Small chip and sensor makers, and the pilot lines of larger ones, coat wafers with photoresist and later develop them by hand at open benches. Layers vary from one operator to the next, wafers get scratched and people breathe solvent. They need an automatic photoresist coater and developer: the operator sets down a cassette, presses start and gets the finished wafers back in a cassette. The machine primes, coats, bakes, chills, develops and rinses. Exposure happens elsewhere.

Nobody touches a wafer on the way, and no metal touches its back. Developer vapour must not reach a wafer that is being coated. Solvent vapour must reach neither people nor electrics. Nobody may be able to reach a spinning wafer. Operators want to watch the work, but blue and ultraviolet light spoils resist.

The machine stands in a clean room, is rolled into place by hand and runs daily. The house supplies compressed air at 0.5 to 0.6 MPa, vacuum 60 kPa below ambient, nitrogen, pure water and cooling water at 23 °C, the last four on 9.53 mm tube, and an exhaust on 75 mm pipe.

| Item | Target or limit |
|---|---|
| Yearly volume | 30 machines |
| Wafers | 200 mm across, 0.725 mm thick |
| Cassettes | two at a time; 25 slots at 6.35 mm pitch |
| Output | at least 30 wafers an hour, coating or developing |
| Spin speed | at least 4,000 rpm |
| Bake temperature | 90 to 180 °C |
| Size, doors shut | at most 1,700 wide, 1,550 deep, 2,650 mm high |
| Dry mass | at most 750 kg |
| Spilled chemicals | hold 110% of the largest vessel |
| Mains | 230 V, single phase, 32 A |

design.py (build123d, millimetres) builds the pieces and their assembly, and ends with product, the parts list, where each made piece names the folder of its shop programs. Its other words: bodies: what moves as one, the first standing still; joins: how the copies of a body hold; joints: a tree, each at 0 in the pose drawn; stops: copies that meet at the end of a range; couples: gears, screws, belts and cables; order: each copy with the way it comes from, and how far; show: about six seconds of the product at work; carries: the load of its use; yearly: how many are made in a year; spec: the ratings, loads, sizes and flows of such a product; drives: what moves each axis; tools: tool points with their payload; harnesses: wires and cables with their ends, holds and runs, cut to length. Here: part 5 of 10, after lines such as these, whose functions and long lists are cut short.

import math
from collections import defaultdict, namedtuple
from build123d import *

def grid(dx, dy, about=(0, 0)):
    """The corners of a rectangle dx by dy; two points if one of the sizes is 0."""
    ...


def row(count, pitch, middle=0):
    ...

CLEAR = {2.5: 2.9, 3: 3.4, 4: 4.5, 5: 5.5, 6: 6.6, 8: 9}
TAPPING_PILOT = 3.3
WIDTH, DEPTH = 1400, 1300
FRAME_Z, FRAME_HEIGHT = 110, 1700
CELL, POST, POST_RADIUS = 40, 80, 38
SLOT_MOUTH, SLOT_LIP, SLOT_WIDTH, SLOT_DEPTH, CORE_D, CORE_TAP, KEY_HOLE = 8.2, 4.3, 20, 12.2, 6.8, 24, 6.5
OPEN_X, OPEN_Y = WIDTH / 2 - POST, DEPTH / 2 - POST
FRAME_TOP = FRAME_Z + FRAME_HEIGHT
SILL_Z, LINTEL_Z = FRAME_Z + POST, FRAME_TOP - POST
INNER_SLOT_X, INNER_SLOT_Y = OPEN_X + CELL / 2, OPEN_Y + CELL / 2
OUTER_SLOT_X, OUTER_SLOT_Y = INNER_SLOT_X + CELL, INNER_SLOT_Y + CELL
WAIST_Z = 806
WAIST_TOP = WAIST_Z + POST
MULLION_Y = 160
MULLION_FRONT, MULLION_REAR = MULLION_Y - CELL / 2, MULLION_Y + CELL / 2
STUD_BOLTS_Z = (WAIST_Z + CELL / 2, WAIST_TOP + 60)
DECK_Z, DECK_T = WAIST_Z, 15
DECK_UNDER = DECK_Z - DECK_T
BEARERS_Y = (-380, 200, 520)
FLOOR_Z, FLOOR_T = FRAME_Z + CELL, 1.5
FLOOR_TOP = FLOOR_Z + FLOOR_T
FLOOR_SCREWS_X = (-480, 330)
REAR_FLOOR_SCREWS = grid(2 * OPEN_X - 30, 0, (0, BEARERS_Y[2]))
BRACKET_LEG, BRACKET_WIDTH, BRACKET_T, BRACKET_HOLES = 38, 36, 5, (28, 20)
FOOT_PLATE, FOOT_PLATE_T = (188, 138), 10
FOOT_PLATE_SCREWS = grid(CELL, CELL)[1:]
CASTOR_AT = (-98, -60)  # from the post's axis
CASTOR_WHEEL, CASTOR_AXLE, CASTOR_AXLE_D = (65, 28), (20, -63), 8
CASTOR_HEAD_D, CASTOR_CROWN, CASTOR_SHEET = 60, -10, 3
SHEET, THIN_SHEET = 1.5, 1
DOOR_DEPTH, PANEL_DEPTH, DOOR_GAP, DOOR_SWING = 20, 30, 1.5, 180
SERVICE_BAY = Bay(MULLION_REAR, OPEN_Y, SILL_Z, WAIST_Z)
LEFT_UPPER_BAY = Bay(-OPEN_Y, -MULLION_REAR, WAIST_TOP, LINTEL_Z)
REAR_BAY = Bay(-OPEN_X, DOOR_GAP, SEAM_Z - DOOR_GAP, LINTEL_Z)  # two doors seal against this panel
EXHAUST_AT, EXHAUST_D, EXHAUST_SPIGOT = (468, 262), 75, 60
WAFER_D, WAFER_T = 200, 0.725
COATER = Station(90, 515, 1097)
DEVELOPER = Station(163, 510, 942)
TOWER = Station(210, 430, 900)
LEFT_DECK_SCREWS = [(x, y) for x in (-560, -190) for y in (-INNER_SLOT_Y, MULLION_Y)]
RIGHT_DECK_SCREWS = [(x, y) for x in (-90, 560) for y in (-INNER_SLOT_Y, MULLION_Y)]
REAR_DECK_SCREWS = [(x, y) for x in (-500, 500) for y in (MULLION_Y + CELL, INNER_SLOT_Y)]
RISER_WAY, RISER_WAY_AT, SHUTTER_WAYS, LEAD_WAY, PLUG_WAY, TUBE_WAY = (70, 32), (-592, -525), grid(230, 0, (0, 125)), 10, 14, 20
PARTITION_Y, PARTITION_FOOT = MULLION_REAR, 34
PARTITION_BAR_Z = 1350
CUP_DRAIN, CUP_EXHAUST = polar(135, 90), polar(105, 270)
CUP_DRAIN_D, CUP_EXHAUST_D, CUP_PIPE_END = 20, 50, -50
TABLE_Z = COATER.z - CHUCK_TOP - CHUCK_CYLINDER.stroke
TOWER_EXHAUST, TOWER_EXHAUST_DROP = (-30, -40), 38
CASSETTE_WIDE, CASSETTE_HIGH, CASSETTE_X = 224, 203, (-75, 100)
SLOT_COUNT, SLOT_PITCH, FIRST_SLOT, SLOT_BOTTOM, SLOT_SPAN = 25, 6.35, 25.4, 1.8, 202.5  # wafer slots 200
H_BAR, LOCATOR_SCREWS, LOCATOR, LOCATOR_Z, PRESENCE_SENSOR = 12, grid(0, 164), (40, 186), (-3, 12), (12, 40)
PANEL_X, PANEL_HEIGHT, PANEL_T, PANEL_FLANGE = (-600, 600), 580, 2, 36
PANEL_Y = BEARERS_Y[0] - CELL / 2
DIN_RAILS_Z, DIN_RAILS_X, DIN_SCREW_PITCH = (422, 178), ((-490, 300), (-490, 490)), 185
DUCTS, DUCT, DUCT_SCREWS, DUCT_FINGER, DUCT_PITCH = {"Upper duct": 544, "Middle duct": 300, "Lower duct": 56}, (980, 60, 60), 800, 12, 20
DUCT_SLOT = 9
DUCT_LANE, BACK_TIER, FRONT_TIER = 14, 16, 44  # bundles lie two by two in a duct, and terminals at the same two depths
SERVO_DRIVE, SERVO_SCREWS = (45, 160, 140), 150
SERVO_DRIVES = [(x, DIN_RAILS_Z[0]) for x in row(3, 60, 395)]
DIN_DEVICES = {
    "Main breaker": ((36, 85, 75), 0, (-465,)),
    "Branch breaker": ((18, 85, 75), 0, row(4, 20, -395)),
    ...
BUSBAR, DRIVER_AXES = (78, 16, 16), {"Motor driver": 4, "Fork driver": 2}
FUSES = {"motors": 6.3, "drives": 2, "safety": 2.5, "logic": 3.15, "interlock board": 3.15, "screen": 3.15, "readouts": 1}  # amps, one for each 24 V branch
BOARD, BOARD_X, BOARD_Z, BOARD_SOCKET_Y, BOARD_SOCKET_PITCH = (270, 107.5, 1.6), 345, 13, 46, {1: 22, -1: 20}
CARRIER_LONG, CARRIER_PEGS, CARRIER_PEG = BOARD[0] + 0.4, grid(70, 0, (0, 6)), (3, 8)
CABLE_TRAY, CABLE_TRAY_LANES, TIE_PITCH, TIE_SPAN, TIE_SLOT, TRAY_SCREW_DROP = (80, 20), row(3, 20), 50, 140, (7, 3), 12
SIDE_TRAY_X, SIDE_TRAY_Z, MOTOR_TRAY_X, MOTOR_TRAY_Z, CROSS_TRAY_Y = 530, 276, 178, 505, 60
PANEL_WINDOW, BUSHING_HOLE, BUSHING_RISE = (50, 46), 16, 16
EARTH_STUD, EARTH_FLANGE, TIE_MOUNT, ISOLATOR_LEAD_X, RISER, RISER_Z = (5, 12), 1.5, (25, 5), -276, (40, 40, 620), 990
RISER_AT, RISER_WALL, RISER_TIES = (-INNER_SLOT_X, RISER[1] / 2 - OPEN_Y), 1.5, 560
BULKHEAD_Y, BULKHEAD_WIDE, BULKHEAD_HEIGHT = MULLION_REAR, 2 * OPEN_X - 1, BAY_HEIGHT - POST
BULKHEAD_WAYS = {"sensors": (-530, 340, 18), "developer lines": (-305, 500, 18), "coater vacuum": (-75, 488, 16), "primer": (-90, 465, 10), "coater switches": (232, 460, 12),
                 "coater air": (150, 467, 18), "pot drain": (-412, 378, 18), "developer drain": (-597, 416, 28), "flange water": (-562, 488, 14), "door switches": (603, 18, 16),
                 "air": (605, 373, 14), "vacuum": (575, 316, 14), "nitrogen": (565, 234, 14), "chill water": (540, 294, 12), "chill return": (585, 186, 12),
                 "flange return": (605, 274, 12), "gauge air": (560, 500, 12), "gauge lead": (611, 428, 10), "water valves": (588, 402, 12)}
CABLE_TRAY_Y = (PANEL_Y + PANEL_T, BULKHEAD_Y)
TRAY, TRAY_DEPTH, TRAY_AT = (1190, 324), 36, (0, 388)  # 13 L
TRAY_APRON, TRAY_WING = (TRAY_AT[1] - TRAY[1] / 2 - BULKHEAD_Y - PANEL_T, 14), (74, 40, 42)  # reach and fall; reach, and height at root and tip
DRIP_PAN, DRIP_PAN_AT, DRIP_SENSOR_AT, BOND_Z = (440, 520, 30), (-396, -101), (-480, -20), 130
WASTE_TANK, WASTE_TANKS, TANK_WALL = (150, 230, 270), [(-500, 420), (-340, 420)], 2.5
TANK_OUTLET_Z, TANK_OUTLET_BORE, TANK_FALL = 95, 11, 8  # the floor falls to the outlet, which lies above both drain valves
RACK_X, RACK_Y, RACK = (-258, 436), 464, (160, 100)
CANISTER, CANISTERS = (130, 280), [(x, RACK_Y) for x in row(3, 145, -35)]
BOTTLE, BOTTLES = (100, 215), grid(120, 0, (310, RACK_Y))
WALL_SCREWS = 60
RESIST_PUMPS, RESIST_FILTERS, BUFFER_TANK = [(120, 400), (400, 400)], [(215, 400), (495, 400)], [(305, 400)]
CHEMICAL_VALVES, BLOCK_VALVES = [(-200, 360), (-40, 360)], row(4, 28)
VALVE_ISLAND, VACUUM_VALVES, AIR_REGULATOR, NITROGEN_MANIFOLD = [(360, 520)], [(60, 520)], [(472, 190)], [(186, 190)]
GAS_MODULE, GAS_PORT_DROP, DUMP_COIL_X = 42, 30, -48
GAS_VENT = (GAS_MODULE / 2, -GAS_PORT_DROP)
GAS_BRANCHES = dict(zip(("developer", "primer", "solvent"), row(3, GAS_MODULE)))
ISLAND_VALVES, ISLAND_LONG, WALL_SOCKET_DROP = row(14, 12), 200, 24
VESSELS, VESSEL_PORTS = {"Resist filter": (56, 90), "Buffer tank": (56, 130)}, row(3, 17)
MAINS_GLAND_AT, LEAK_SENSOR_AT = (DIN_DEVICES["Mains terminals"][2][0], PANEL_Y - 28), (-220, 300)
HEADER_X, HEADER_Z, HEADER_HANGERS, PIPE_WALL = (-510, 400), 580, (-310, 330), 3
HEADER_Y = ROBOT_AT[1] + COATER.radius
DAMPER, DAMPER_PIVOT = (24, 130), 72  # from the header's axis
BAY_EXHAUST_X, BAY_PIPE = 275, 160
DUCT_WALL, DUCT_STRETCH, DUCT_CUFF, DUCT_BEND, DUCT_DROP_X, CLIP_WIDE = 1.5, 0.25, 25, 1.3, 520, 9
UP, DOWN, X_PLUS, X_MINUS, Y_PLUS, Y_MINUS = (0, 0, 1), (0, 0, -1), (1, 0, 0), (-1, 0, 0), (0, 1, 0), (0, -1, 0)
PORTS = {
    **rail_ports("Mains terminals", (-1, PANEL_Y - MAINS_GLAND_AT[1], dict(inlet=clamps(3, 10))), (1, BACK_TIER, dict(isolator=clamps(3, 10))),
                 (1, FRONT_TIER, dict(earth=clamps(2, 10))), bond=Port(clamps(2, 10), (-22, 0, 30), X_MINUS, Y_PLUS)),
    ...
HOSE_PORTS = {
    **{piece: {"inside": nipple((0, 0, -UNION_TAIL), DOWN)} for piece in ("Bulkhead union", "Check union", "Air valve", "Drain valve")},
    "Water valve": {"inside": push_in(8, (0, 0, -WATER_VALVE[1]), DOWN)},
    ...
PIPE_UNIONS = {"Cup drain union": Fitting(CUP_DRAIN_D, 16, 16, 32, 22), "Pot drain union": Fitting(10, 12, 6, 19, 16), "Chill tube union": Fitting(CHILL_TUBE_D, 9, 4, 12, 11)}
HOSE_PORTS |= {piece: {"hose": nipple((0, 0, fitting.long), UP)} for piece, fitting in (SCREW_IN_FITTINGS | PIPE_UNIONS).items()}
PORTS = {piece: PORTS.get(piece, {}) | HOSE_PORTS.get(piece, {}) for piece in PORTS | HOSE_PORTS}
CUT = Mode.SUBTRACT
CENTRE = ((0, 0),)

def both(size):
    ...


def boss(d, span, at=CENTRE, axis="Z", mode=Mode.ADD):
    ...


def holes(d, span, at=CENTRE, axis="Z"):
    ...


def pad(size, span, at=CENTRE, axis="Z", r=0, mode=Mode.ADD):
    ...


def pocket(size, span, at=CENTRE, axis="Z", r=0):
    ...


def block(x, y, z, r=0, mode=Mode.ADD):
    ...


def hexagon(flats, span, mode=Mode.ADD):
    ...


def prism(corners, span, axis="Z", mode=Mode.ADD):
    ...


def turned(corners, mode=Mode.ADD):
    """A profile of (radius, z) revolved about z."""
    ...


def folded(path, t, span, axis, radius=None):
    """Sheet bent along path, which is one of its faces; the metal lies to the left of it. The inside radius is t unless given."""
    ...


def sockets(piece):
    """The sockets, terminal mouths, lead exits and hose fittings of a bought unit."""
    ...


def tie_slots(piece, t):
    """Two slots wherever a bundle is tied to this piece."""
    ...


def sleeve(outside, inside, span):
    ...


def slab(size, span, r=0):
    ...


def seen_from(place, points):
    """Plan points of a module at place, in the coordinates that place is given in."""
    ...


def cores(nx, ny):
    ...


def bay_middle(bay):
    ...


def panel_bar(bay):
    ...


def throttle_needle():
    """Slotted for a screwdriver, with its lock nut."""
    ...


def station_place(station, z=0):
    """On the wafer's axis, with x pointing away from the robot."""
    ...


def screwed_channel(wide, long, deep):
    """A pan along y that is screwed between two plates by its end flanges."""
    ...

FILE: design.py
def make_cassette():
    bottom, tip, outside = SLOT_SPAN / 2, SLOT_SPAN / 2 - 8, CASSETTE_WIDE / 2
    ledges = [FIRST_SLOT + k * SLOT_PITCH - SLOT_BOTTOM / 2 for k in range(SLOT_COUNT)]
    comb = [(outside, 0), (tip, 0)] + [p for z in ledges for p in ((tip, z), (bottom, z), (bottom, z + SLOT_BOTTOM), (tip, z + 5))] + [(tip, CASSETTE_HIGH), (outside, CASSETTE_HIGH)]
    with BuildPart() as part:
        block(CASSETTE_X, both(CASSETTE_WIDE), (CASSETTE_HIGH - 5, CASSETTE_HIGH))
        for side in (-1, 1):
            prism([(side * y, z) for y, z in comb], (CASSETTE_X[0], 45), "X")
            prism([(x, side * y) for x, y in ((45, outside), (45, bottom), (86, 56), (CASSETTE_X[1], 56), (CASSETTE_X[1], 62), (90, 62))], (0, CASSETTE_HIGH))
        pad((H_BAR, CASSETTE_WIDE), (3.5, 12))
    return part.part


def make_wafer():
    r = WAFER_D / 2
    with BuildPart() as part:
        boss(WAFER_D, (0, WAFER_T))
        prism([(r - 1, 0), (r + 1, -2), (r + 1, 2)], (0, WAFER_T), mode=CUT)
    return part.part


# ---------------------------------------------------------------- lower bays
def upright_channel(x, high, t):
    """A wall with its face on y = 0 and flanges toward +y, screwed down through the floor."""
    folded([(PANEL_FLANGE, high), (0, high), (0, 0), (PANEL_FLANGE, 0)], t, x, "X")
    holes(CLEAR[5], (0, t), [(at, CELL / 2) for at in FLOOR_SCREWS_X])


def make_floor_plate():
    with BuildPart() as part:
        pad((2 * OPEN_X - 2, 2 * OPEN_Y - 2), (0, FLOOR_T), r=3)
        holes(CLEAR[5], (0, FLOOR_T), [(x, y) for x in FLOOR_SCREWS_X for y in BEARERS_Y[:2]] + REAR_FLOOR_SCREWS)
        holes(20.5, (0, FLOOR_T), [MAINS_GLAND_AT])
        tie_slots("Floor plate", FLOOR_T)
    return part.part


def rail_screws(span):
    return row((span[1] - span[0]) // DIN_SCREW_PITCH + 1, DIN_SCREW_PITCH, sum(span) / 2)


def din_screws():
    return [(x, z) for z, span in zip(DIN_RAILS_Z, DIN_RAILS_X) for x in rail_screws(span)]


def duct_screws():
    return [p for z in DUCTS.values() for p in grid(DUCT_SCREWS, 0, (0, z))]


def servo_screws():
    return [p for at in SERVO_DRIVES for p in grid(0, SERVO_SCREWS, at)]


def cable_trays(rise=0):
    """Across the bay and above its floor: two trays for signals, and two for the motors' cables."""
    return grid(2 * SIDE_TRAY_X, 0, (0, SIDE_TRAY_Z + rise)) + grid(2 * MOTOR_TRAY_X, 0, (0, MOTOR_TRAY_Z + rise))


def make_electrical_plate():
    with BuildPart() as part:
        upright_channel(PANEL_X, PANEL_HEIGHT, PANEL_T)
        left, right = PANEL_X[0] - 2.5 * PANEL_T, PANEL_X[1] + 2.5 * PANEL_T
        folded([(left, PANEL_FLANGE), (left, 0), (right, 0), (right, PANEL_FLANGE)], PANEL_T, (2.5 * PANEL_T, PANEL_HEIGHT - 2.5 * PANEL_T), "Z")
        holes(4, (0, PANEL_T), din_screws() + duct_screws() + servo_screws() + cable_trays(-TRAY_SCREW_DROP), "Y")
        pocket(PANEL_WINDOW, (0, PANEL_T), cable_trays(PANEL_WINDOW[1] / 2 - 5)[:2], "Y", 10)
        tie_slots("Electrical plate", PANEL_T)
    return part.part


def tray_channel(long):
    """Its flanges point down, so that a bundle can leave it anywhere; each lane has a pair of tie slots at every pitch."""
    screwed_channel(CABLE_TRAY[0], long, CABLE_TRAY[1])
    pocket(TIE_SLOT[::-1], (-PANEL_T, 0), [(x, y) for x in row(len(CABLE_TRAY_LANES) + 1, 20) for y in row(int(long // TIE_PITCH), TIE_PITCH)])


def make_cable_tray():
    with BuildPart() as part:
        tray_channel(CABLE_TRAY_Y[1] - CABLE_TRAY_Y[0])
        holes(TAPPING_PILOT, both(CABLE_TRAY[0]), [(CROSS_TRAY_Y - sum(CABLE_TRAY_Y) / 2, -TRAY_SCREW_DROP)], "X")
    return part.part


def make_cross_tray():
    with BuildPart() as part:
        tray_channel(2 * SIDE_TRAY_X - CABLE_TRAY[0])
    return part.part


def make_tie_mount():
    """The bundle lies along x, and the tie passes under the bridge."""
    side, high = TIE_MOUNT
    with BuildPart() as part:
        pad((side, side), (0, 1.5), r=2)
        pad((12, 8), (0, high))
        pocket((6, side), (1.5, high - 1.5))
    return part.part


def make_riser_duct():
    wide, deep, high = RISER
    with BuildPart() as part:
        pad((wide, deep), (0, high), r=RISER_WALL)
        pocket((wide - 2 * RISER_WALL, deep - 2 * RISER_WALL), (0, high))
        tie_slots("Riser duct", RISER_WALL)
    return part.part


def make_cable_bushing(bore):
    """Its barb snaps behind the bulkhead."""
    r = BUSHING_HOLE / 2
    with BuildPart() as part:
        turned([(bore / 2, 5), (r + 2, 5, 1), (r + 2, 0), (r - 0.05, 0), (r - 0.05, -PANEL_T - 0.05), (r + 0.5, -PANEL_T - 0.05), (r - 1.5, -9), (bore / 2, -9)])
    return part.part


def make_grommet(hole, bore, t=SHEET):
    """Its cone is pushed through a sheet that lies below z = 0."""
    r, lip = hole / 2, 1.5
    with BuildPart() as part:
        turned([(bore / 2, -t - lip), (r - 0.5, -t - lip), (r + lip / 2, -t), (r, -t), (r, 0), (r + lip, 0), (r + lip, lip, 1), (bore / 2, lip)])
    return part.part


def make_mounting_rail(span):
    with BuildPart() as part:
        flank = [(13.5, 0), (13.5, 6.5), (17.5, 6.5), (17.5, 7.5), (12.5, 7.5), (12.5, 1)]
        prism(flank + [(-y, z) for y, z in flank[::-1]], span, "X")
        holes(CLEAR[4], (0, 1), [(x, 0) for x in rail_screws(span)])
    return part.part


def on_rail_foot(flank, wide):
    """A symmetrical body whose foot snaps behind the lips of the 35 mm rail, EN 60715."""
    flank = [(17.55, 7.5), (17.55, 6.45), (16.9, 6.45), (17.6, 3), *flank]
    prism(flank + [(-y, z) for y, z in flank[::-1]], both(wide), "X")


def make_rail_device(name):
    """Wires enter from above and below; the terminal screws lie on the two shoulders."""
    wide, high, deep = DIN_DEVICES[name][0]
    shoulder = 0.7 * deep
    with BuildPart() as part:
        on_rail_foot([(high / 2, 3), (high / 2, shoulder), (high / 2 - 16, shoulder), (high / 2 - 16, deep)], wide)
        holes(5, (shoulder - 2, shoulder), [(x, y) for x in row(wide // 9, 8.5) for y in both(high - 16)])
        if "breaker" in name:
            pad((wide - 6, 8), (deep, deep + 9), [(0, 6)])
        if name == "Terminal strip":
            pad((5, 34), (deep - 1, deep + 10), [(x, 0) for x in row(len(FUSES), 7, -14)])  # the fuse holders' levers
        if wide > 90:
            pocket((0.6, high), (deep - 1, deep), [(x, 0) for x in row(wide // 24 - 1, 24)])
        sockets(name)
    return part.part


def make_busbar():
    """Lies on the branch breakers, with a pin in each of their line terminals."""
    (long, high, deep), places, clamp = BUSBAR, DIN_DEVICES["Branch breaker"][2], PORTS["Branch breaker"]["line"].socket
    pins = [(x, FRONT_TIER) for at in places for x in row(2, clamp.pitch, at - sum(places) / len(places))]
    with BuildPart() as part:
        pad((long, deep), (0, high), [(0, FRONT_TIER)], "Y", 1)
        pad((clamp.mouth[1] + 0.04, clamp.mouth[1] + 0.04), (-3, 0), pins, "Y")
        sockets("Busbar")
    return part.part


def make_board_carrier():
    """The board slides into the grooves of this profile."""
    half, top = BOARD[1] / 2, BOARD_Z + BOARD[2]
    with BuildPart() as part:
        on_rail_foot([(half + 2.5, 3), (half + 2.5, top + 1.5), (half - 1.5, top + 1.5), (half - 1.5, top + 0.1), (half + 0.1, top + 0.1), (half + 0.1, BOARD_Z), (half - 2.5, BOARD_Z), (half - 2.5, 9)], CARRIER_LONG)
        holes(CARRIER_PEG[0], both(CARRIER_LONG), CARRIER_PEGS, "X")
    return part.part


def make_board_carrier_end():
    """Its pegs hold in the profile's bores, and it shuts the board in."""
    end, (d, long) = CARRIER_LONG / 2, CARRIER_PEG
    with BuildPart() as part:
        block((end, end + 2), both(BOARD[1] + 5), (3, BOARD_Z + BOARD[2] + 1.5))
        block((end, end + 2), both(36), (3, 8), mode=CUT)
        boss(d + 0.08, (end - long, end), CARRIER_PEGS, "X")
    return part.part


def make_interlock_board():
    return slab(BOARD[:2], (0, BOARD[2]), 2)


def make_wiring_duct(piece):
    """Its floor is slotted for the screws, and its fingers are broken out where a bundle leaves."""
    long, wide, deep = DUCT
    fingers = row(long // DUCT_PITCH, DUCT_PITCH)
    with BuildPart() as part:
        pad((long, wide), (0, deep))
        pocket((long, wide - 4), (2, deep - 2))
        pocket((DUCT_PITCH - DUCT_FINGER, deep - 12), both(wide), [(x + DUCT_PITCH / 2, deep / 2) for x in fingers[:-1]], "Y")
        for side in (-1, 1):
            if broken := [(x, deep / 2) for x in fingers if any(abs(x - way) < DUCT_FINGER + 1 for way in DUCT_WAYS[piece, side])]:
                pocket((DUCT_FINGER, deep - 12), (0, side * wide), broken, "Y")
        pocket((DUCT_SLOT, CLEAR[4]), (0, 2), grid(DUCT_SCREWS, 0), r=2.2)
        holes(12, (deep - 2, deep), grid(DUCT_SCREWS, 0))
    return part.part


def make_servo_drive():
    wide, high, deep = SERVO_DRIVE
    with BuildPart() as part:
        pad((wide, high), (0, 2))
        pad((wide, high - 24), (2, deep))
        pocket((3, high), (8, 60), [(x, 0) for x in row(3, 7, 8)])
        pocket((32, 14), (deep - 1, deep), [(0, 50)])
        holes(CLEAR[4], (0, 2), grid(0, SERVO_SCREWS))
        sockets("Servo drive")
    return part.part


def wall_screws(units):
    return [p for at in units for p in grid(WALL_SCREWS, 0, at)]


def make_bulkhead():
    """Shuts the chemical bay off from the electrics, from stud to stud and from floor to deck rail."""
    through = (0, PANEL_T)
    with BuildPart() as part:
        upright_channel(both(BULKHEAD_WIDE), BULKHEAD_HEIGHT, PANEL_T)
        holes(CLEAR[5], (BULKHEAD_HEIGHT - PANEL_T, BULKHEAD_HEIGHT), [(x, CELL / 2) for x in FLOOR_SCREWS_X])
        holes(4, through, wall_screws(RESIST_PUMPS + RESIST_FILTERS + BUFFER_TANK + CHEMICAL_VALVES + VALVE_ISLAND + VACUUM_VALVES + AIR_REGULATOR + NITROGEN_MANIFOLD) + cable_trays(-TRAY_SCREW_DROP), "Y")
        holes(TUBE_WAY, through, [(x, z - WALL_SOCKET_DROP) for x, z in RESIST_PUMPS + BUFFER_TANK + CHEMICAL_VALVES], "Y")  # plugs stay on the dry side, and the units cover their holes
        holes(12, through, [(x + branch, z - GAS_PORT_DROP) for x, z in NITROGEN_MANIFOLD for branch in (*GAS_BRANCHES.values(), GAS_VENT[0])], "Y")
        holes(BUSHING_HOLE, through, cable_trays(BUSHING_RISE)[2:], "Y")
        holes(CUP_EXHAUST_D + 2 * DUCT_WALL + 1, through, [(exhaust_source(name)[0], HEADER_Z - FLOOR_TOP) for name in ("developer", "tower")], "Y")
        for x, z, d in BULKHEAD_WAYS.values():
            holes(d, through, [(x, z)], "Y")
        for x, z, _ in map(BULKHEAD_WAYS.get, ("door switches", "gauge lead")):  # moulded leads slip in from the edge
            pocket((BULKHEAD_WIDE - 2 * x, 6), through, [(BULKHEAD_WIDE / 2, z)], "Y")
        tie_slots("Bulkhead", PANEL_T)
    return part.part


def tray_section():
    half, (reach, fall) = TRAY[1] / 2, TRAY_APRON
    return [(-half - reach, TRAY_DEPTH), (-half, TRAY_DEPTH - fall), (-half, 0), (half, 0), (half, TRAY_DEPTH)]


def make_leak_tray():
    """Its apron lies against the bulkhead, under every valve, filter and hose there."""
    with BuildPart() as part:
        folded(tray_section(), SHEET, both(TRAY[0]), "X")
    return part.part


def tray_end():
    lip, knee, front, rear, rim = tray_section()
    prism([(lip[0], TRAY_DEPTH + 2), lip, knee, (*front, 2 * SHEET), (*rear, 2 * SHEET), (rim[0], TRAY_DEPTH + 2)], (0, SHEET), "X")


def make_leak_tray_end():
    with BuildPart() as part:
        tray_end()
    return part.part


def make_leak_tray_wing():
    """The tray's right end, which reaches over the frame's rail under the service panel's unions and drain valves."""
    (lip, *_, rim), (reach, root, tip) = tray_section(), TRAY_WING
    with BuildPart() as part:
        tray_end()
        folded([(SHEET, TRAY_DEPTH + 1), (SHEET, root), (reach, tip)], SHEET, (lip[0], rim[0]), "Y")
    return part.part


def make_drip_pan():
    """On the dry bay's floor, under the developer and the tower pan's drain."""
    with BuildPart() as part:
        pad(DRIP_PAN[:2], (0, DRIP_PAN[2]), r=20)
        offset(amount=-SHEET, openings=part.faces().sort_by(Axis.Z)[-1])
    return part.part


def make_vessel_rack():
    """Keeps the canisters and bottles upright; its ends are open, so that a spill reaches the leak sensor."""
    half, high = RACK[0] / 2, RACK[1]
    with BuildPart() as part:
        folded([(half, 0), (half, high), (-half, high), (-half, 0)], SHEET, RACK_X, "X")
        for (d, _), points in ((CANISTER, CANISTERS), (BOTTLE, BOTTLES)):
            holes(d + 2, (high - SHEET, high), [(x, 0) for x, _ in points])
        tie_slots("Vessel rack", SHEET)
    return part.part


def tank_room(z_low, z_high):
    """The inside of the waste tank's wall, cut off by a slope at one end: each z is a pair, at the outlet and at the back."""
    wide, long, high = WASTE_TANK
    with BuildPart() as room:
        pad((wide - 2 * TANK_WALL, long - 2 * TANK_WALL), (0, high - TANK_WALL), r=25 - TANK_WALL)
        fillet(room.edges().group_by(Axis.Z)[-1], 20 - TANK_WALL)
        prism([*zip(both(long), z_low), *zip(both(-long), z_high[::-1])], both(wide), "X", Mode.INTERSECT)
    return room.part


def make_waste_tank():
    """It stands on a skirt, and its floor slopes to the foot of the outlet, so that it runs empty through the drain valve."""
    (wide, long, high), sump, outlet = WASTE_TANK, TANK_OUTLET_Z - TANK_OUTLET_BORE / 2 - 0.5, [(0, TANK_OUTLET_Z)]
    rooms = [tank_room((sump, sump + TANK_FALL), (high, high)), tank_room((0, 0), (sump - TANK_WALL, sump + TANK_FALL - TANK_WALL))]
    with BuildPart() as part:
        pad((wide, long), (0, high), r=25)
        fillet(part.edges().group_by(Axis.Z)[-1], 20)
        folded([(10, high), (10, high + 35), (-85, high + 35), (-85, high)], 10, both(22), "X")
        boss(60, (high, high + 15), [(0, 60)])
        for d, x in ((CUP_DRAIN_D, -12), (10, 17)):  # from the cup and from the park pot
            boss(d, (high, high + 35), [(x, 60)])
            boss(d + 9, (high + 20, high + 35), [(x, 60)])  # the hose's nut
            holes(d - 4, (high - 20, high + 35), [(x, 60)])
        boss(14, (-long / 2 - 18, -long / 2), outlet, "Y")  # to the drain valve
        holes(TANK_OUTLET_BORE, (-long / 2 - 18, 2 * TANK_WALL - long / 2), outlet, "Y")
        pad((1.5, 12), (-long / 2 - 18, -long / 2), outlet, "Y")  # stem of the poppet that shuts the tank when it is uncoupled
        add(rooms, mode=CUT)
        sockets("Waste tank")
    return part.part


def make_canister():
    """The float on the level switch's stem drops with 0.4 L left."""
    r, high, stem = CANISTER[0] / 2, CANISTER[1], [PORTS["Canister"]["level"].at[:2]]
    with BuildPart() as part:
        turned([(0, 0), (r, 0, 5), (r, high - 25, 20), (40, high - 15), (40, high), (0, high), (0, high - 30), (r - 1.5, high - 45), (r - 1.5, 4), (0, 4)])
        boss(6, (10, high))
        boss(8, (14, high), stem)
        boss(26, (22, 48), stem)
        holes(4, (10, high), [port.at[:2] for port in HOSE_PORTS["Canister"].values()])
        sockets("Canister")
    return part.part


def make_resist_bottle():
    r, high = BOTTLE[0] / 2, BOTTLE[1]
    with BuildPart() as part:
        turned([(0, 0), (r, 0, 6), (r, high - 65, 25), (18, high - 35), (18, high - 22), (22, high - 22), (22, high), (2, high), (2, 10), (3, 10), (3, high - 22),
                (14, high - 22), (14, high - 37), (r - 3, high - 72), (r - 3, 4), (0, 4)])
        holes(2, (high - 22, high), [(10, 0)])  # breather
        sockets("Resist bottle")
    return part.part


def wall_foot():
    """The lug by which a unit hangs on the bulkhead; the unit lies below it."""
    pad((WALL_SCREWS + 16, 24), (0, 3), r=3)
    holes(CLEAR[4], (0, 3), grid(WALL_SCREWS, 0))


def make_resist_pump():
    with BuildPart() as part:
        wall_foot()
        block(both(56), (-120, -10), (0, 70), r=4)
        block(both(42), (-180, -120), (14, 56))
        holes(4, (-30, -10), grid(28, 0, (0, 48)), "Y")
        holes(36, (-40, -30), [(0, 48)], "Y")
        sockets("Resist pump")
    return part.part


def make_hanging_vessel(piece):
    """A head with inlet, vent cap and outlet, and a bowl beneath it."""
    d, high = VESSELS[piece]
    with BuildPart() as part:
        wall_foot()
        block(both(d), (-35, -10), (0, d + 6))
        boss(d - 4, (-35 - high, -35), [(0, d / 2 + 4)], "Y")
        boss(11, (-10, 2), [(0, d / 2 + 4)], "Y")
        holes(4, (-40, -10), [(x, d / 2 + 4) for x in VESSEL_PORTS], "Y")
        holes(d - 10, (-31 - high, -38), [(0, d / 2 + 4)], "Y")
        sockets(piece)
    return part.part


def make_valve_island():
    with BuildPart() as part:
        wall_foot()
        block(both(ISLAND_LONG), (-90, -10), (0, 28))
        pad((10, 70), (28, 62), [(x, -50) for x in ISLAND_VALVES])
        sockets("Valve island")
    return part.part


def make_valve_block(piece):
    """Its inlets are below, and its outlets above. A locked needle on each chemical valve sets the flow of that line."""
    valves, needle = [(x, -33) for x in BLOCK_VALVES], throttle_needle()
    with BuildPart() as part:
        wall_foot()
        block(both(120), (-56, -10), (0, 28))
        pad((24, 30), (28, 66), valves, r=3)
        if piece == "Chemical valves":
            with Locations(*on_top(valves, 66)):
                add(needle)
        sockets(piece)
    return part.part


def make_cable_gland():
    with BuildPart() as part:
        hexagon(24, (0, 16))
        turned([(0, -10), (10, -10), (10, 0), (11.5, 0), (11.5, 26, 4), (0, 26)])
        holes(12, (-10, 26))
    return part.part


def make_leak_sensor():
    with BuildPart() as part:
        turned([(0, 1), (12, 1), (12, 0), (18, 0), (18, 12, 2), (0, 12)])
        sockets("Leak sensor")
    return part.part


def regulator_module(x, knob):
    """Body, knob and gauge."""
    pad((GAS_MODULE, 40), (0, 56), [(x, -GAS_PORT_DROP)], r=3)
    boss(30, knob, [(x, 32)], "Y")
    boss(34, (56, 72), [(x, -GAS_PORT_DROP)])


def make_air_regulator():
    """Filter and regulator, and beside them the spring-opened valve that dumps the air through its silencer."""
    with BuildPart() as part:
        wall_foot()
        regulator_module(0, (-10, 35))
        boss(36, (-130, -50), [(0, 32)], "Y")
        pad((GAS_MODULE, 40), (0, 56), [(-GAS_MODULE, -GAS_PORT_DROP)], r=3)
        pad((24, 28), (-10, 28), [(DUMP_COIL_X, 32)], "Y", 3)
        boss(18, (-90, -50), [(-GAS_MODULE, 32)], "Y")
        holes(7, (-1.5 * GAS_MODULE, GAS_MODULE / 2), [(-GAS_PORT_DROP, 32)], "X")
        sockets("Air regulator")
    return part.part


def make_nitrogen_manifold():
    """A regulator, a check valve and a relief valve for each canister, and last a valve that shuts the gas off and vents the canister when its coil is off.
    The outlets and the vent pass through the bulkhead, into the exhausted bay."""
    with BuildPart() as part:
        wall_foot()
        for x in GAS_BRANCHES.values():
            regulator_module(x, (-85, -50))
            pad((14, 28), (-10, 22), [(x, 32)], "Y", 2)
        boss(10, (-14, 0), [GAS_VENT])
        holes(6, (-14, 20), [GAS_VENT])
        holes(7, (-GAS_MODULE - 4, 1.5 * GAS_MODULE), [(-GAS_PORT_DROP, 32)], "X")
        holes(5, (0, 32), [(x, -GAS_PORT_DROP) for x in GAS_BRANCHES.values()])
        sockets("Nitrogen manifold")
    return part.part


# ---------------------------------------------------------------- exhaust
def exhaust_source(name):
    """The lower end of the pipe that a duct draws from."""
    station, point, z = {"coater": (COATER, CUP_EXHAUST, TABLE_Z), "developer": (DEVELOPER, CUP_EXHAUST, DECK_Z),
                         "tower": (TOWER, TOWER_EXHAUST, DECK_Z - TOWER_EXHAUST_DROP)}[name]
    return *seen_from(station_place(station), [point])[0], z + CUP_PIPE_END


def duct_corners(name):
    if name == "main":
        port = WIDTH / 2 - EXHAUST_SPIGOT + DUCT_CUFF
        return [(HEADER_X[1] - DUCT_CUFF, HEADER_Y, HEADER_Z), (DUCT_DROP_X, HEADER_Y, HEADER_Z), (DUCT_DROP_X, *EXHAUST_AT), (port, *EXHAUST_AT)]
    (x, y, z), cuff = exhaust_source(name), DAMPER[1] - DUCT_CUFF
    return [(x, y, z + DUCT_CUFF)] + ([(x, y, HEADER_Z + cuff)] if name == "coater" else [(x, y, HEADER_Z), (x, HEADER_Y - cuff, HEADER_Z)])


def make_duct(name, d):
    corners = duct_corners(name)
    with BuildPart() as part:
        with BuildLine() as way:
            FilletPolyline(*corners, radius=DUCT_BEND * d) if len(corners) > 2 else Line(*corners)
        with BuildSketch(Plane(corners[0], z_dir=Vector(corners[1]) - Vector(corners[0]))):
            Circle(d / 2 + DUCT_WALL)
            Circle(d / 2 - DUCT_STRETCH, mode=CUT)
        sweep(path=way.wire())
    return part.part


def make_duct_clip(d):
    r = d / 2 + DUCT_WALL
    with BuildPart() as part:
        boss(2 * r + 1.4, both(CLIP_WIDE))
        boss(CLIP_WIDE - 1, both(22), [(r + 3, 0)], "Y")
        holes(2 * r, both(CLIP_WIDE))
    return part.part


def make_exhaust_header():
    with BuildPart() as part:
        boss(EXHAUST_D, HEADER_X, axis="X")
        holes(EXHAUST_D - 2 * PIPE_WALL, HEADER_X, axis="X")
        holes(CUP_EXHAUST_D, (0, EXHAUST_D), [(exhaust_source("coater")[0], 0)])
        holes(CUP_EXHAUST_D, (-EXHAUST_D, 0), [(BAY_EXHAUST_X, 0)])
        holes(CUP_EXHAUST_D, (-EXHAUST_D, 0), [(exhaust_source(name)[0], 0) for name in ("developer", "tower")], "Y")
    return part.part


def make_bay_pipe():
    """Draws from the bay above the leak tray, where solvent vapour gathers."""
    return sleeve(CUP_EXHAUST_D, CUP_EXHAUST_D - 2 * PIPE_WALL, (0, BAY_PIPE))


def make_header_plug():
    r = EXHAUST_D / 2
    with BuildPart() as part:
        turned([(6, -6), (r - PIPE_WALL - 1, -6), (r - PIPE_WALL, -5), (r - PIPE_WALL, 0), (r, 0), (r, 4), (6, 4)])
    return part.part


def make_exhaust_switch():
    with BuildPart() as part:
        boss(12, (-10, 0))
        hexagon(19, (0, 7))
        pad((30, 30), (7, 37), r=3)
        holes(4, (-10, 5))
        sockets("Exhaust switch")
    return part.part


def make_pipe_hanger():
    """A screwed ring round the header, on a stud."""
    with BuildPart() as part:
        boss(EXHAUST_D + 6, both(20), axis="X")
        pad((20, EXHAUST_D + 36), both(8))
        boss(8, (0, DECK_Z - 3 - HEADER_Z))
        holes(EXHAUST_D, both(20), axis="X")
    return part.part


def make_damper_body():
    r = CUP_EXHAUST_D / 2
    with BuildPart() as part:
        boss(2 * r, DAMPER)
        boss(16, both(2 * r + 10), [(0, DAMPER_PIVOT)], "X")
        holes(2 * (r - PIPE_WALL), DAMPER)
        holes(6.1, (-r - 2, r + 5), [(0, DAMPER_PIVOT)], "X")
    return part.part


def make_damper_flap():
    r = CUP_EXHAUST_D / 2
    with BuildPart() as part:
        boss(6, (-r - 1.95, r + 6), [(0, DAMPER_PIVOT)], "X")
        boss(2 * (r - PIPE_WALL) - 0.6, both(2), [(0, DAMPER_PIVOT)], "Y")
        pad((12, 40), (r + 5.05, r + 13), [(0, DAMPER_PIVOT + 4)], "X", r=5)
    return part.part


# ================================================================ where each copy sits, and how it gets there
HERE, OVER_SILL = Location(), (0, 0, 60)
PLACES, BODIES = defaultdict(list), defaultdict(list, frame=[])
JOINS, JOINTS, STOPS, COUPLES, DRIVES, TOOLS = [], [], [], [], [], []
EARTHS, MOUNTS, FITTINGS, CATCHES, DOORS, UNION_OF = {}, {}, {}, {}, {}, {}


def facing(point, way, x=None):
    return Location(Plane(origin=point, x_dir=x, z_dir=way))


def on_top(points, z):
    return [Pos(x, y, z) for x, y in points]


def beneath(points, z):
    return [Pos(x, y, z) * Rot(180, 0, 0) for x, y in points]


def place_of(copy):
    piece, _, number = copy.rpartition("-")
    return PLACES[piece][int(number) - 1]


def join(how, first, *others):
    JOINS.extend([other, first, how] for other in others)


class Unit:
    """A sub-assembly. Places and ways are given in its own frame; each call is one step of the order."""

    def __init__(self, name, at=HERE, body="frame"):
        self.name, self.at, self.body, self.steps = name, at, body, []

    def point(self, point):
        return [round(v, 3) for v in (self.at * Pos(*point)).position]

    def way(self, way, place=HERE):
        frame = self.at * place
        return [round(v, 6) + 0 for v in (frame * Pos(*way)).position - frame.position]

    def copy(self, piece, place, body=None):
        PLACES[piece].append(self.at * place)
        name = f"{piece}-{len(PLACES[piece])}"
        BODIES[body or self.body].append(name)
        return name

    def step(self, names, way=UP, travel=None, path=None, **words):
        move = {"path": [self.way(leg) for leg in path]} if path else {"from": self.way(way), "travel": travel or 400}
        self.steps.append({"put": names, **(move if self.steps and "in_place" not in words else {}), **words})
        return names

    def put(self, piece, place=HERE, way=UP, body=None, **words):
        return self.put_all(piece, [place], way, body, **words)[0]

    def put_all(self, piece, places, way=UP, body=None, **words):
        return self.step([self.copy(piece, place, body) for place in places], way, **words)

    def pair(self, fixed, moving, place, way=UP, bodies=(None, None), shift=HERE, **words):
        """The two parts of a bought unit."""
        return self.step([self.copy(fixed, place, bodies[0]), self.copy(moving, place * shift, bodies[1])], way, **words)

    def screws(self, piece, places, body=None, then=()):
        """Screws and nuts leave along their own axes, and then by the further moves given."""
        by_way = defaultdict(list)
        for place in places:
            by_way[tuple(self.way((0, 0, screw_length(piece) + 10), place))].append(self.copy(piece, place, body))
        self.steps += [{"put": names, "path": [list(way), *map(self.way, then)]} for way, names in by_way.items()]
        return sum(by_way.values(), [])

    def hammer_nuts(self, d, places, then=()):
        """Places lie in the profile's face, with x across the slot."""
        for place in places:
            nut, turn = self.copy(f"Hammer nut M{d}", place * Pos(0, 0, -SLOT_LIP)), {"at": self.point(place.position), "axis": self.way(UP, place), "angle": 90}
            self.steps.append({"put": [nut], "turn": turn, "path": [self.way((0, 0, 15), place), *map(self.way, then)]})

    def nut_bar(self, piece, middle, face, along):
        """Slid into the slot under that point of a profile's face; place and ways are given in the machine's frame."""
        place = self.at.inverse() * facing(middle, face, Vector(along).cross(Vector(face))) * Pos(0, 0, -SLOT_LIP)
        self.put(piece, place, tuple(place.y_axis.direction), travel=WIDTH)
        return self

    def take(self, unit, way=UP, **words):
        group = {"group": unit.name, "steps": unit.steps}
        self.step([f"@{unit.name}"], way, **words)
        self.steps.insert(-1, group)

    def joint(self, name, kind, point, way, travel=None, on=None, stops=(), **words):
        """The body that moves has the joint's name."""
        JOINTS.append({"name": name, "type": kind, "on": on or self.body, "moves": name, "at": self.point(point), "axis": self.way(way),
                       **({"range": sorted(travel)} if travel else {}), **words})
        STOPS.extend({"joint": name, "at": at, "between": list(pair)} for at, pair in zip(travel or (), stops))


def screw_length(piece):
    return float(piece.rpartition("x")[2]) if "screw" in piece else 30


def earth_screw(unit, name, piece, place):
    """A screw or nut that holds a ring terminal; the wire leaves along x."""
    EARTHS[name] = unit.screws(piece, [place])[0]


def earth_stud(unit, name, sheet, seat):
    join("weld", sheet, unit.put("Earth stud", seat, tuple(seat.z_axis.direction)))  # capacitor discharge
    earth_screw(unit, name, "Nut M5", seat * Pos(0, 0, EARTH_FLANGE))

def tie_mount(unit, name, on, place, way=None):
    MOUNTS[name] = unit.put("Tie mount", place, way or tuple(place.z_axis.direction), travel=60)
    join("glue", on, MOUNTS[name])  # acrylic foam tape


def fit_fittings(unit, copy, piece):
    """One on each hose port of the copy."""
    for name, port in HOSE_PORTS[copy.rpartition("-")[0]].items():
        seat = unit.at.inverse() * place_of(copy) * facing(port.at, port.out)
        FITTINGS[copy, name] = unit.put(piece, seat, tuple(seat.z_axis.direction), travel=200)
        if piece in PIPE_UNIONS:
            join("crimp", copy, FITTINGS[copy, name])  # the nut swages the ferrule


def drive(joint, by, rated, peak, speed, brake=False):
    DRIVES.append({"joint": joint, "by": by, "rated": rated, "peak": peak, "speed": speed, "brake": brake})


def air_drive(joint, by, cylinder, speed):
    """The ring side at 0.5 MPa; the peak at 0.6. The speed is set on its two meter-out needles, and the check valves lock it without air."""
    area = 0.75 * math.pi * cylinder.bore**2 / 4
    drive(joint, by, round(0.5 * area), round(0.6 * area), speed, brake=True)


FRONT, REAR = facing((0, -DEPTH / 2, 0), Y_MINUS, X_PLUS), facing((0, DEPTH / 2, 0), Y_PLUS, X_MINUS)
RIGHT, LEFT = facing((WIDTH / 2, 0, 0), X_PLUS, Y_PLUS), facing((-WIDTH / 2, 0, 0), X_MINUS, Y_MINUS)
PANEL = facing((0, PANEL_Y, FLOOR_TOP), Y_MINUS, X_PLUS)
CORNERS = [(sx, sy) for sy in (-1, 1) for sx in (-1, 1)]
UPRIGHTS, SLOT_BARS = [], {}
SLOTTED = {"Seam catch": ("Deck rail-1", "Deck rail-2"), "Corner catch": [f"{hand} hand post-{k}" for hand in ("Left", "Right") for k in (1, 2)]}
machine = Unit("machine")


# ---------------------------------------------------------------- frame
def member(piece, place, length=0, screws=(), ends=(-1, 1)):
    """A profile with its core screws run in; their heads slide into the slot of the next one."""
    unit = Unit(f"{piece.lower()} {len(PLACES[piece]) + 1}", place)
    unit.put(piece)
    unit.screws("Button screw M8x25", [facing((x, y, end * (length / 2 + SLOT_LIP)), (0, 0, end)) for end in ends for x, y in screws])
    return unit


def heavy_rail(piece, face, level, length):
    return member(piece, face * Pos(0, level + CELL, -CELL) * Rot(0, -90, 0), length, grid(0, CELL, (-CELL / 2, 0)))


def fit_bracket(corner, along, away, crossed=False):
    """crossed: the slot under its second leg runs across that leg."""
    place, clear = facing(corner, away, along), [Vector(away) * 100]
    seats = [place * facing((BRACKET_HOLES[0], 0, 0), UP, Y_PLUS), place * facing((0, 0, BRACKET_HOLES[1]), X_PLUS, UP if crossed else Y_PLUS)]
    machine.hammer_nuts(6, seats, clear)
    machine.put("Frame bracket", place, path=clear)
    machine.screws("Cap screw M6x16", [seat * Pos(0, 0, BRACKET_T) for seat in seats], then=clear)


def side_frame(name, face, s):
    side = Unit(name)
    lower = member("Lower mullion", Pos(s * OUTER_SLOT_X, MULLION_Y, (SILL_Z + WAIST_Z) / 2), WAIST_Z - SILL_Z, CENTRE)
    upper = member("Upper mullion", Pos(s * OUTER_SLOT_X, MULLION_Y, (WAIST_TOP + LINTEL_Z) / 2), LINTEL_Z - WAIST_TOP, CENTRE, (1,))
    stud = member("Partition stud", facing((s * INNER_SLOT_X, MULLION_Y, (SILL_Z + LINTEL_Z) / 2), UP, (s, 0, 0)), LINTEL_Z - SILL_Z, CENTRE)
    UPRIGHTS.extend([lower, upper])
    side.take(heavy_rail("Side rail", face, FRAME_Z, 2 * OPEN_Y))
    side.take(lower, Y_PLUS, travel=OPEN_Y)
    side.put("Waist rail", facing((s * OUTER_SLOT_X, 0, WAIST_Z + CELL), Y_PLUS, X_MINUS), Y_MINUS, travel=DEPTH)
    side.take(upper)
    side.take(stud.nut_bar("Middle nut bar", (s * INNER_SLOT_X, PARTITION_Y, PARTITION_BAR_Z), Y_PLUS, UP), Y_PLUS, travel=OPEN_Y)
    side.screws("Countersunk screw M6x70", [facing((s * OPEN_X, MULLION_Y, z), (-s, 0, 0)) for z in STUD_BOLTS_Z])
    side.take(heavy_rail("Side rail", face, LINTEL_Z, 2 * OPEN_Y), Y_MINUS, travel=DEPTH)
    side.nut_bar("Long nut bar", (s * OUTER_SLOT_X, 0, FRAME_TOP), UP, Y_PLUS)
    bay = SERVICE_BAY if s > 0 else LEFT_UPPER_BAY
    for z, way in ((bay.bottom, UP), (bay.top, DOWN)):
        side.nut_bar(panel_bar(bay), (s * OUTER_SLOT_X, s * (bay_middle(bay)[0] - DOOR_GAP / 2), z), way, Y_PLUS)
    for z in (SILL_Z - CELL / 2, WAIST_Z + CELL / 2) if s < 0 else ():
        side.nut_bar("Long nut bar", (-WIDTH / 2, 0, z), X_MINUS, Y_PLUS)
    return side


def build_frame():
    machine.take(side_frame("right side frame", RIGHT, 1))
    machine.take(side_frame("left side frame", LEFT, -1), X_MINUS)
    for y in BEARERS_Y:
        bearer = member("Floor bearer", facing((0, y, FLOOR_Z - CELL / 2), X_PLUS, Y_PLUS), 2 * OPEN_X, CENTRE)
        bearer.nut_bar("Long nut bar" if y in BEARERS_Y[:2] else "Floor nut bar", (0, y, FLOOR_Z), UP, X_PLUS)
        machine.take(bearer, Y_PLUS, travel=DEPTH)
    beam = member("Cross rail", facing((0, MULLION_REAR, DECK_UNDER - CELL), X_PLUS, Y_PLUS))
    for y in row(2, CELL, MULLION_REAR):
        beam.nut_bar("Deck nut bar", (0, y, DECK_UNDER), UP, X_PLUS)
    machine.take(beam.nut_bar("Long nut bar", (0, BEARERS_Y[1], DECK_UNDER - POST), DOWN, X_PLUS), Y_PLUS, travel=OPEN_Y)
    machine.take(member("Partition rail", facing((0, MULLION_Y, LINTEL_Z + CELL), X_PLUS, Y_PLUS), 2 * OPEN_X, cores(1, 2)), Y_PLUS, travel=OPEN_Y)
    for s in (-1, 1):
        fit_bracket((s * OPEN_X, MULLION_Y, DECK_UNDER - POST), (-s, 0, 0), DOWN)
    for sx, sy in CORNERS:
        axis = (sx * (OPEN_X + CELL), sy * (OPEN_Y + CELL), FRAME_Z + FRAME_HEIGHT / 2)
        post = member("Right hand post" if sx == sy else "Left hand post", facing(axis, UP, (sx, 0, 0) if sx == sy else (0, sy, 0)))
        UPRIGHTS.append(post)
        machine.take(post, travel=FRAME_TOP)
        fit_bracket((sx * (OPEN_X + CELL), sy * OPEN_Y, WAIST_TOP - CELL / 2), (0, -sy, 0), (-sx, 0, 0), crossed=True)
    for face, s in ((FRONT, -1), (REAR, 1)):
        machine.take(heavy_rail("Cross rail", face, FRAME_Z, 2 * OPEN_X).nut_bar("Short nut bar", (0, s * INNER_SLOT_Y, SILL_Z), UP, X_PLUS), travel=FRAME_TOP)


def close_frame():
    """The deck rails and the top rails come down the posts once the decks are in."""
    for face, s in ((FRONT, -1), (REAR, 1)):
        hangers = [(x, y) for x, y in LEFT_DECK_SCREWS + RIGHT_DECK_SCREWS + REAR_DECK_SCREWS if y == s * INNER_SLOT_Y]
        rail = member("Deck rail", facing((0, s * INNER_SLOT_Y, WAIST_Z + CELL), X_PLUS, Y_PLUS), 2 * OPEN_X, cores(1, 2))
        rail.nut_bar("Deck nut bar", (0, s * INNER_SLOT_Y, WAIST_Z), DOWN, X_PLUS)
        machine.take(rail, travel=FRAME_TOP - DECK_UNDER)
        machine.screws("Cap screw M6x25", beneath(hangers, DECK_UNDER))
        lintel = heavy_rail("Cross rail", face, LINTEL_Z, 2 * OPEN_X).nut_bar("Long nut bar", (0, s * OUTER_SLOT_Y, FRAME_TOP), UP, X_PLUS)
        piece, at = ("Short nut bar", (0, -INNER_SLOT_Y)) if s < 0 else (panel_bar(REAR_BAY), (-OPEN_X / 2, OUTER_SLOT_Y))
        machine.take(lintel.nut_bar(piece, (*at, LINTEL_Z), DOWN, X_PLUS))


def build_feet():
    under = FRAME_Z - FOOT_PLATE_T
    for k, (sx, sy) in enumerate(CORNERS):
        foot = Unit(f"foot {k + 1}", Pos(sx * (OPEN_X + CELL), sy * (OPEN_Y + CELL)))
        plate = facing((0, 0, under + FOOT_PLATE_T / 2), (0, 0, sx * sy), (sx, 0, 0))
        castor = seen_from(plate, [CASTOR_AT])[0]
        foot.put("Foot plate", plate)
        swivel, wheel, head = f"castor {k + 1} swivel", f"castor {k + 1} wheel", Pos(*castor, under)
        axle = head * facing((CASTOR_AXLE[0], 0, CASTOR_AXLE[1]), Y_PLUS)
        foot.step([foot.copy("Castor stem", head), foot.copy("Castor fork", head, swivel), foot.copy("Castor wheel", axle, wheel)], DOWN)
        foot.joint(swivel, "hinge", (*castor, under + CASTOR_CROWN), UP)
        foot.joint(wheel, "hinge", axle.position, Y_PLUS, on=swivel)
        machine.take(foot, DOWN, travel=60)
        machine.screws("Cap screw M8x25", beneath(seen_from(foot.at * plate, FOOT_PLATE_SCREWS), under))
        leg = Unit(f"levelling foot {k + 1}", foot.at)
        leg.pair("Levelling foot", "Foot pad", HERE)
        leg.put("Thin nut M16", Pos(0, 0, under - 8))
        machine.take(leg, DOWN, travel=160)


# ---------------------------------------------------------------- robot
def fit_bearing(unit, number, place, way, housing, shaft, bodies):
    outer, inner = unit.pair(f"Bearing {number} outer ring", f"Bearing {number} inner ring", place, way, bodies)
    join("press", housing, outer)
    join("press", shaft, inner)
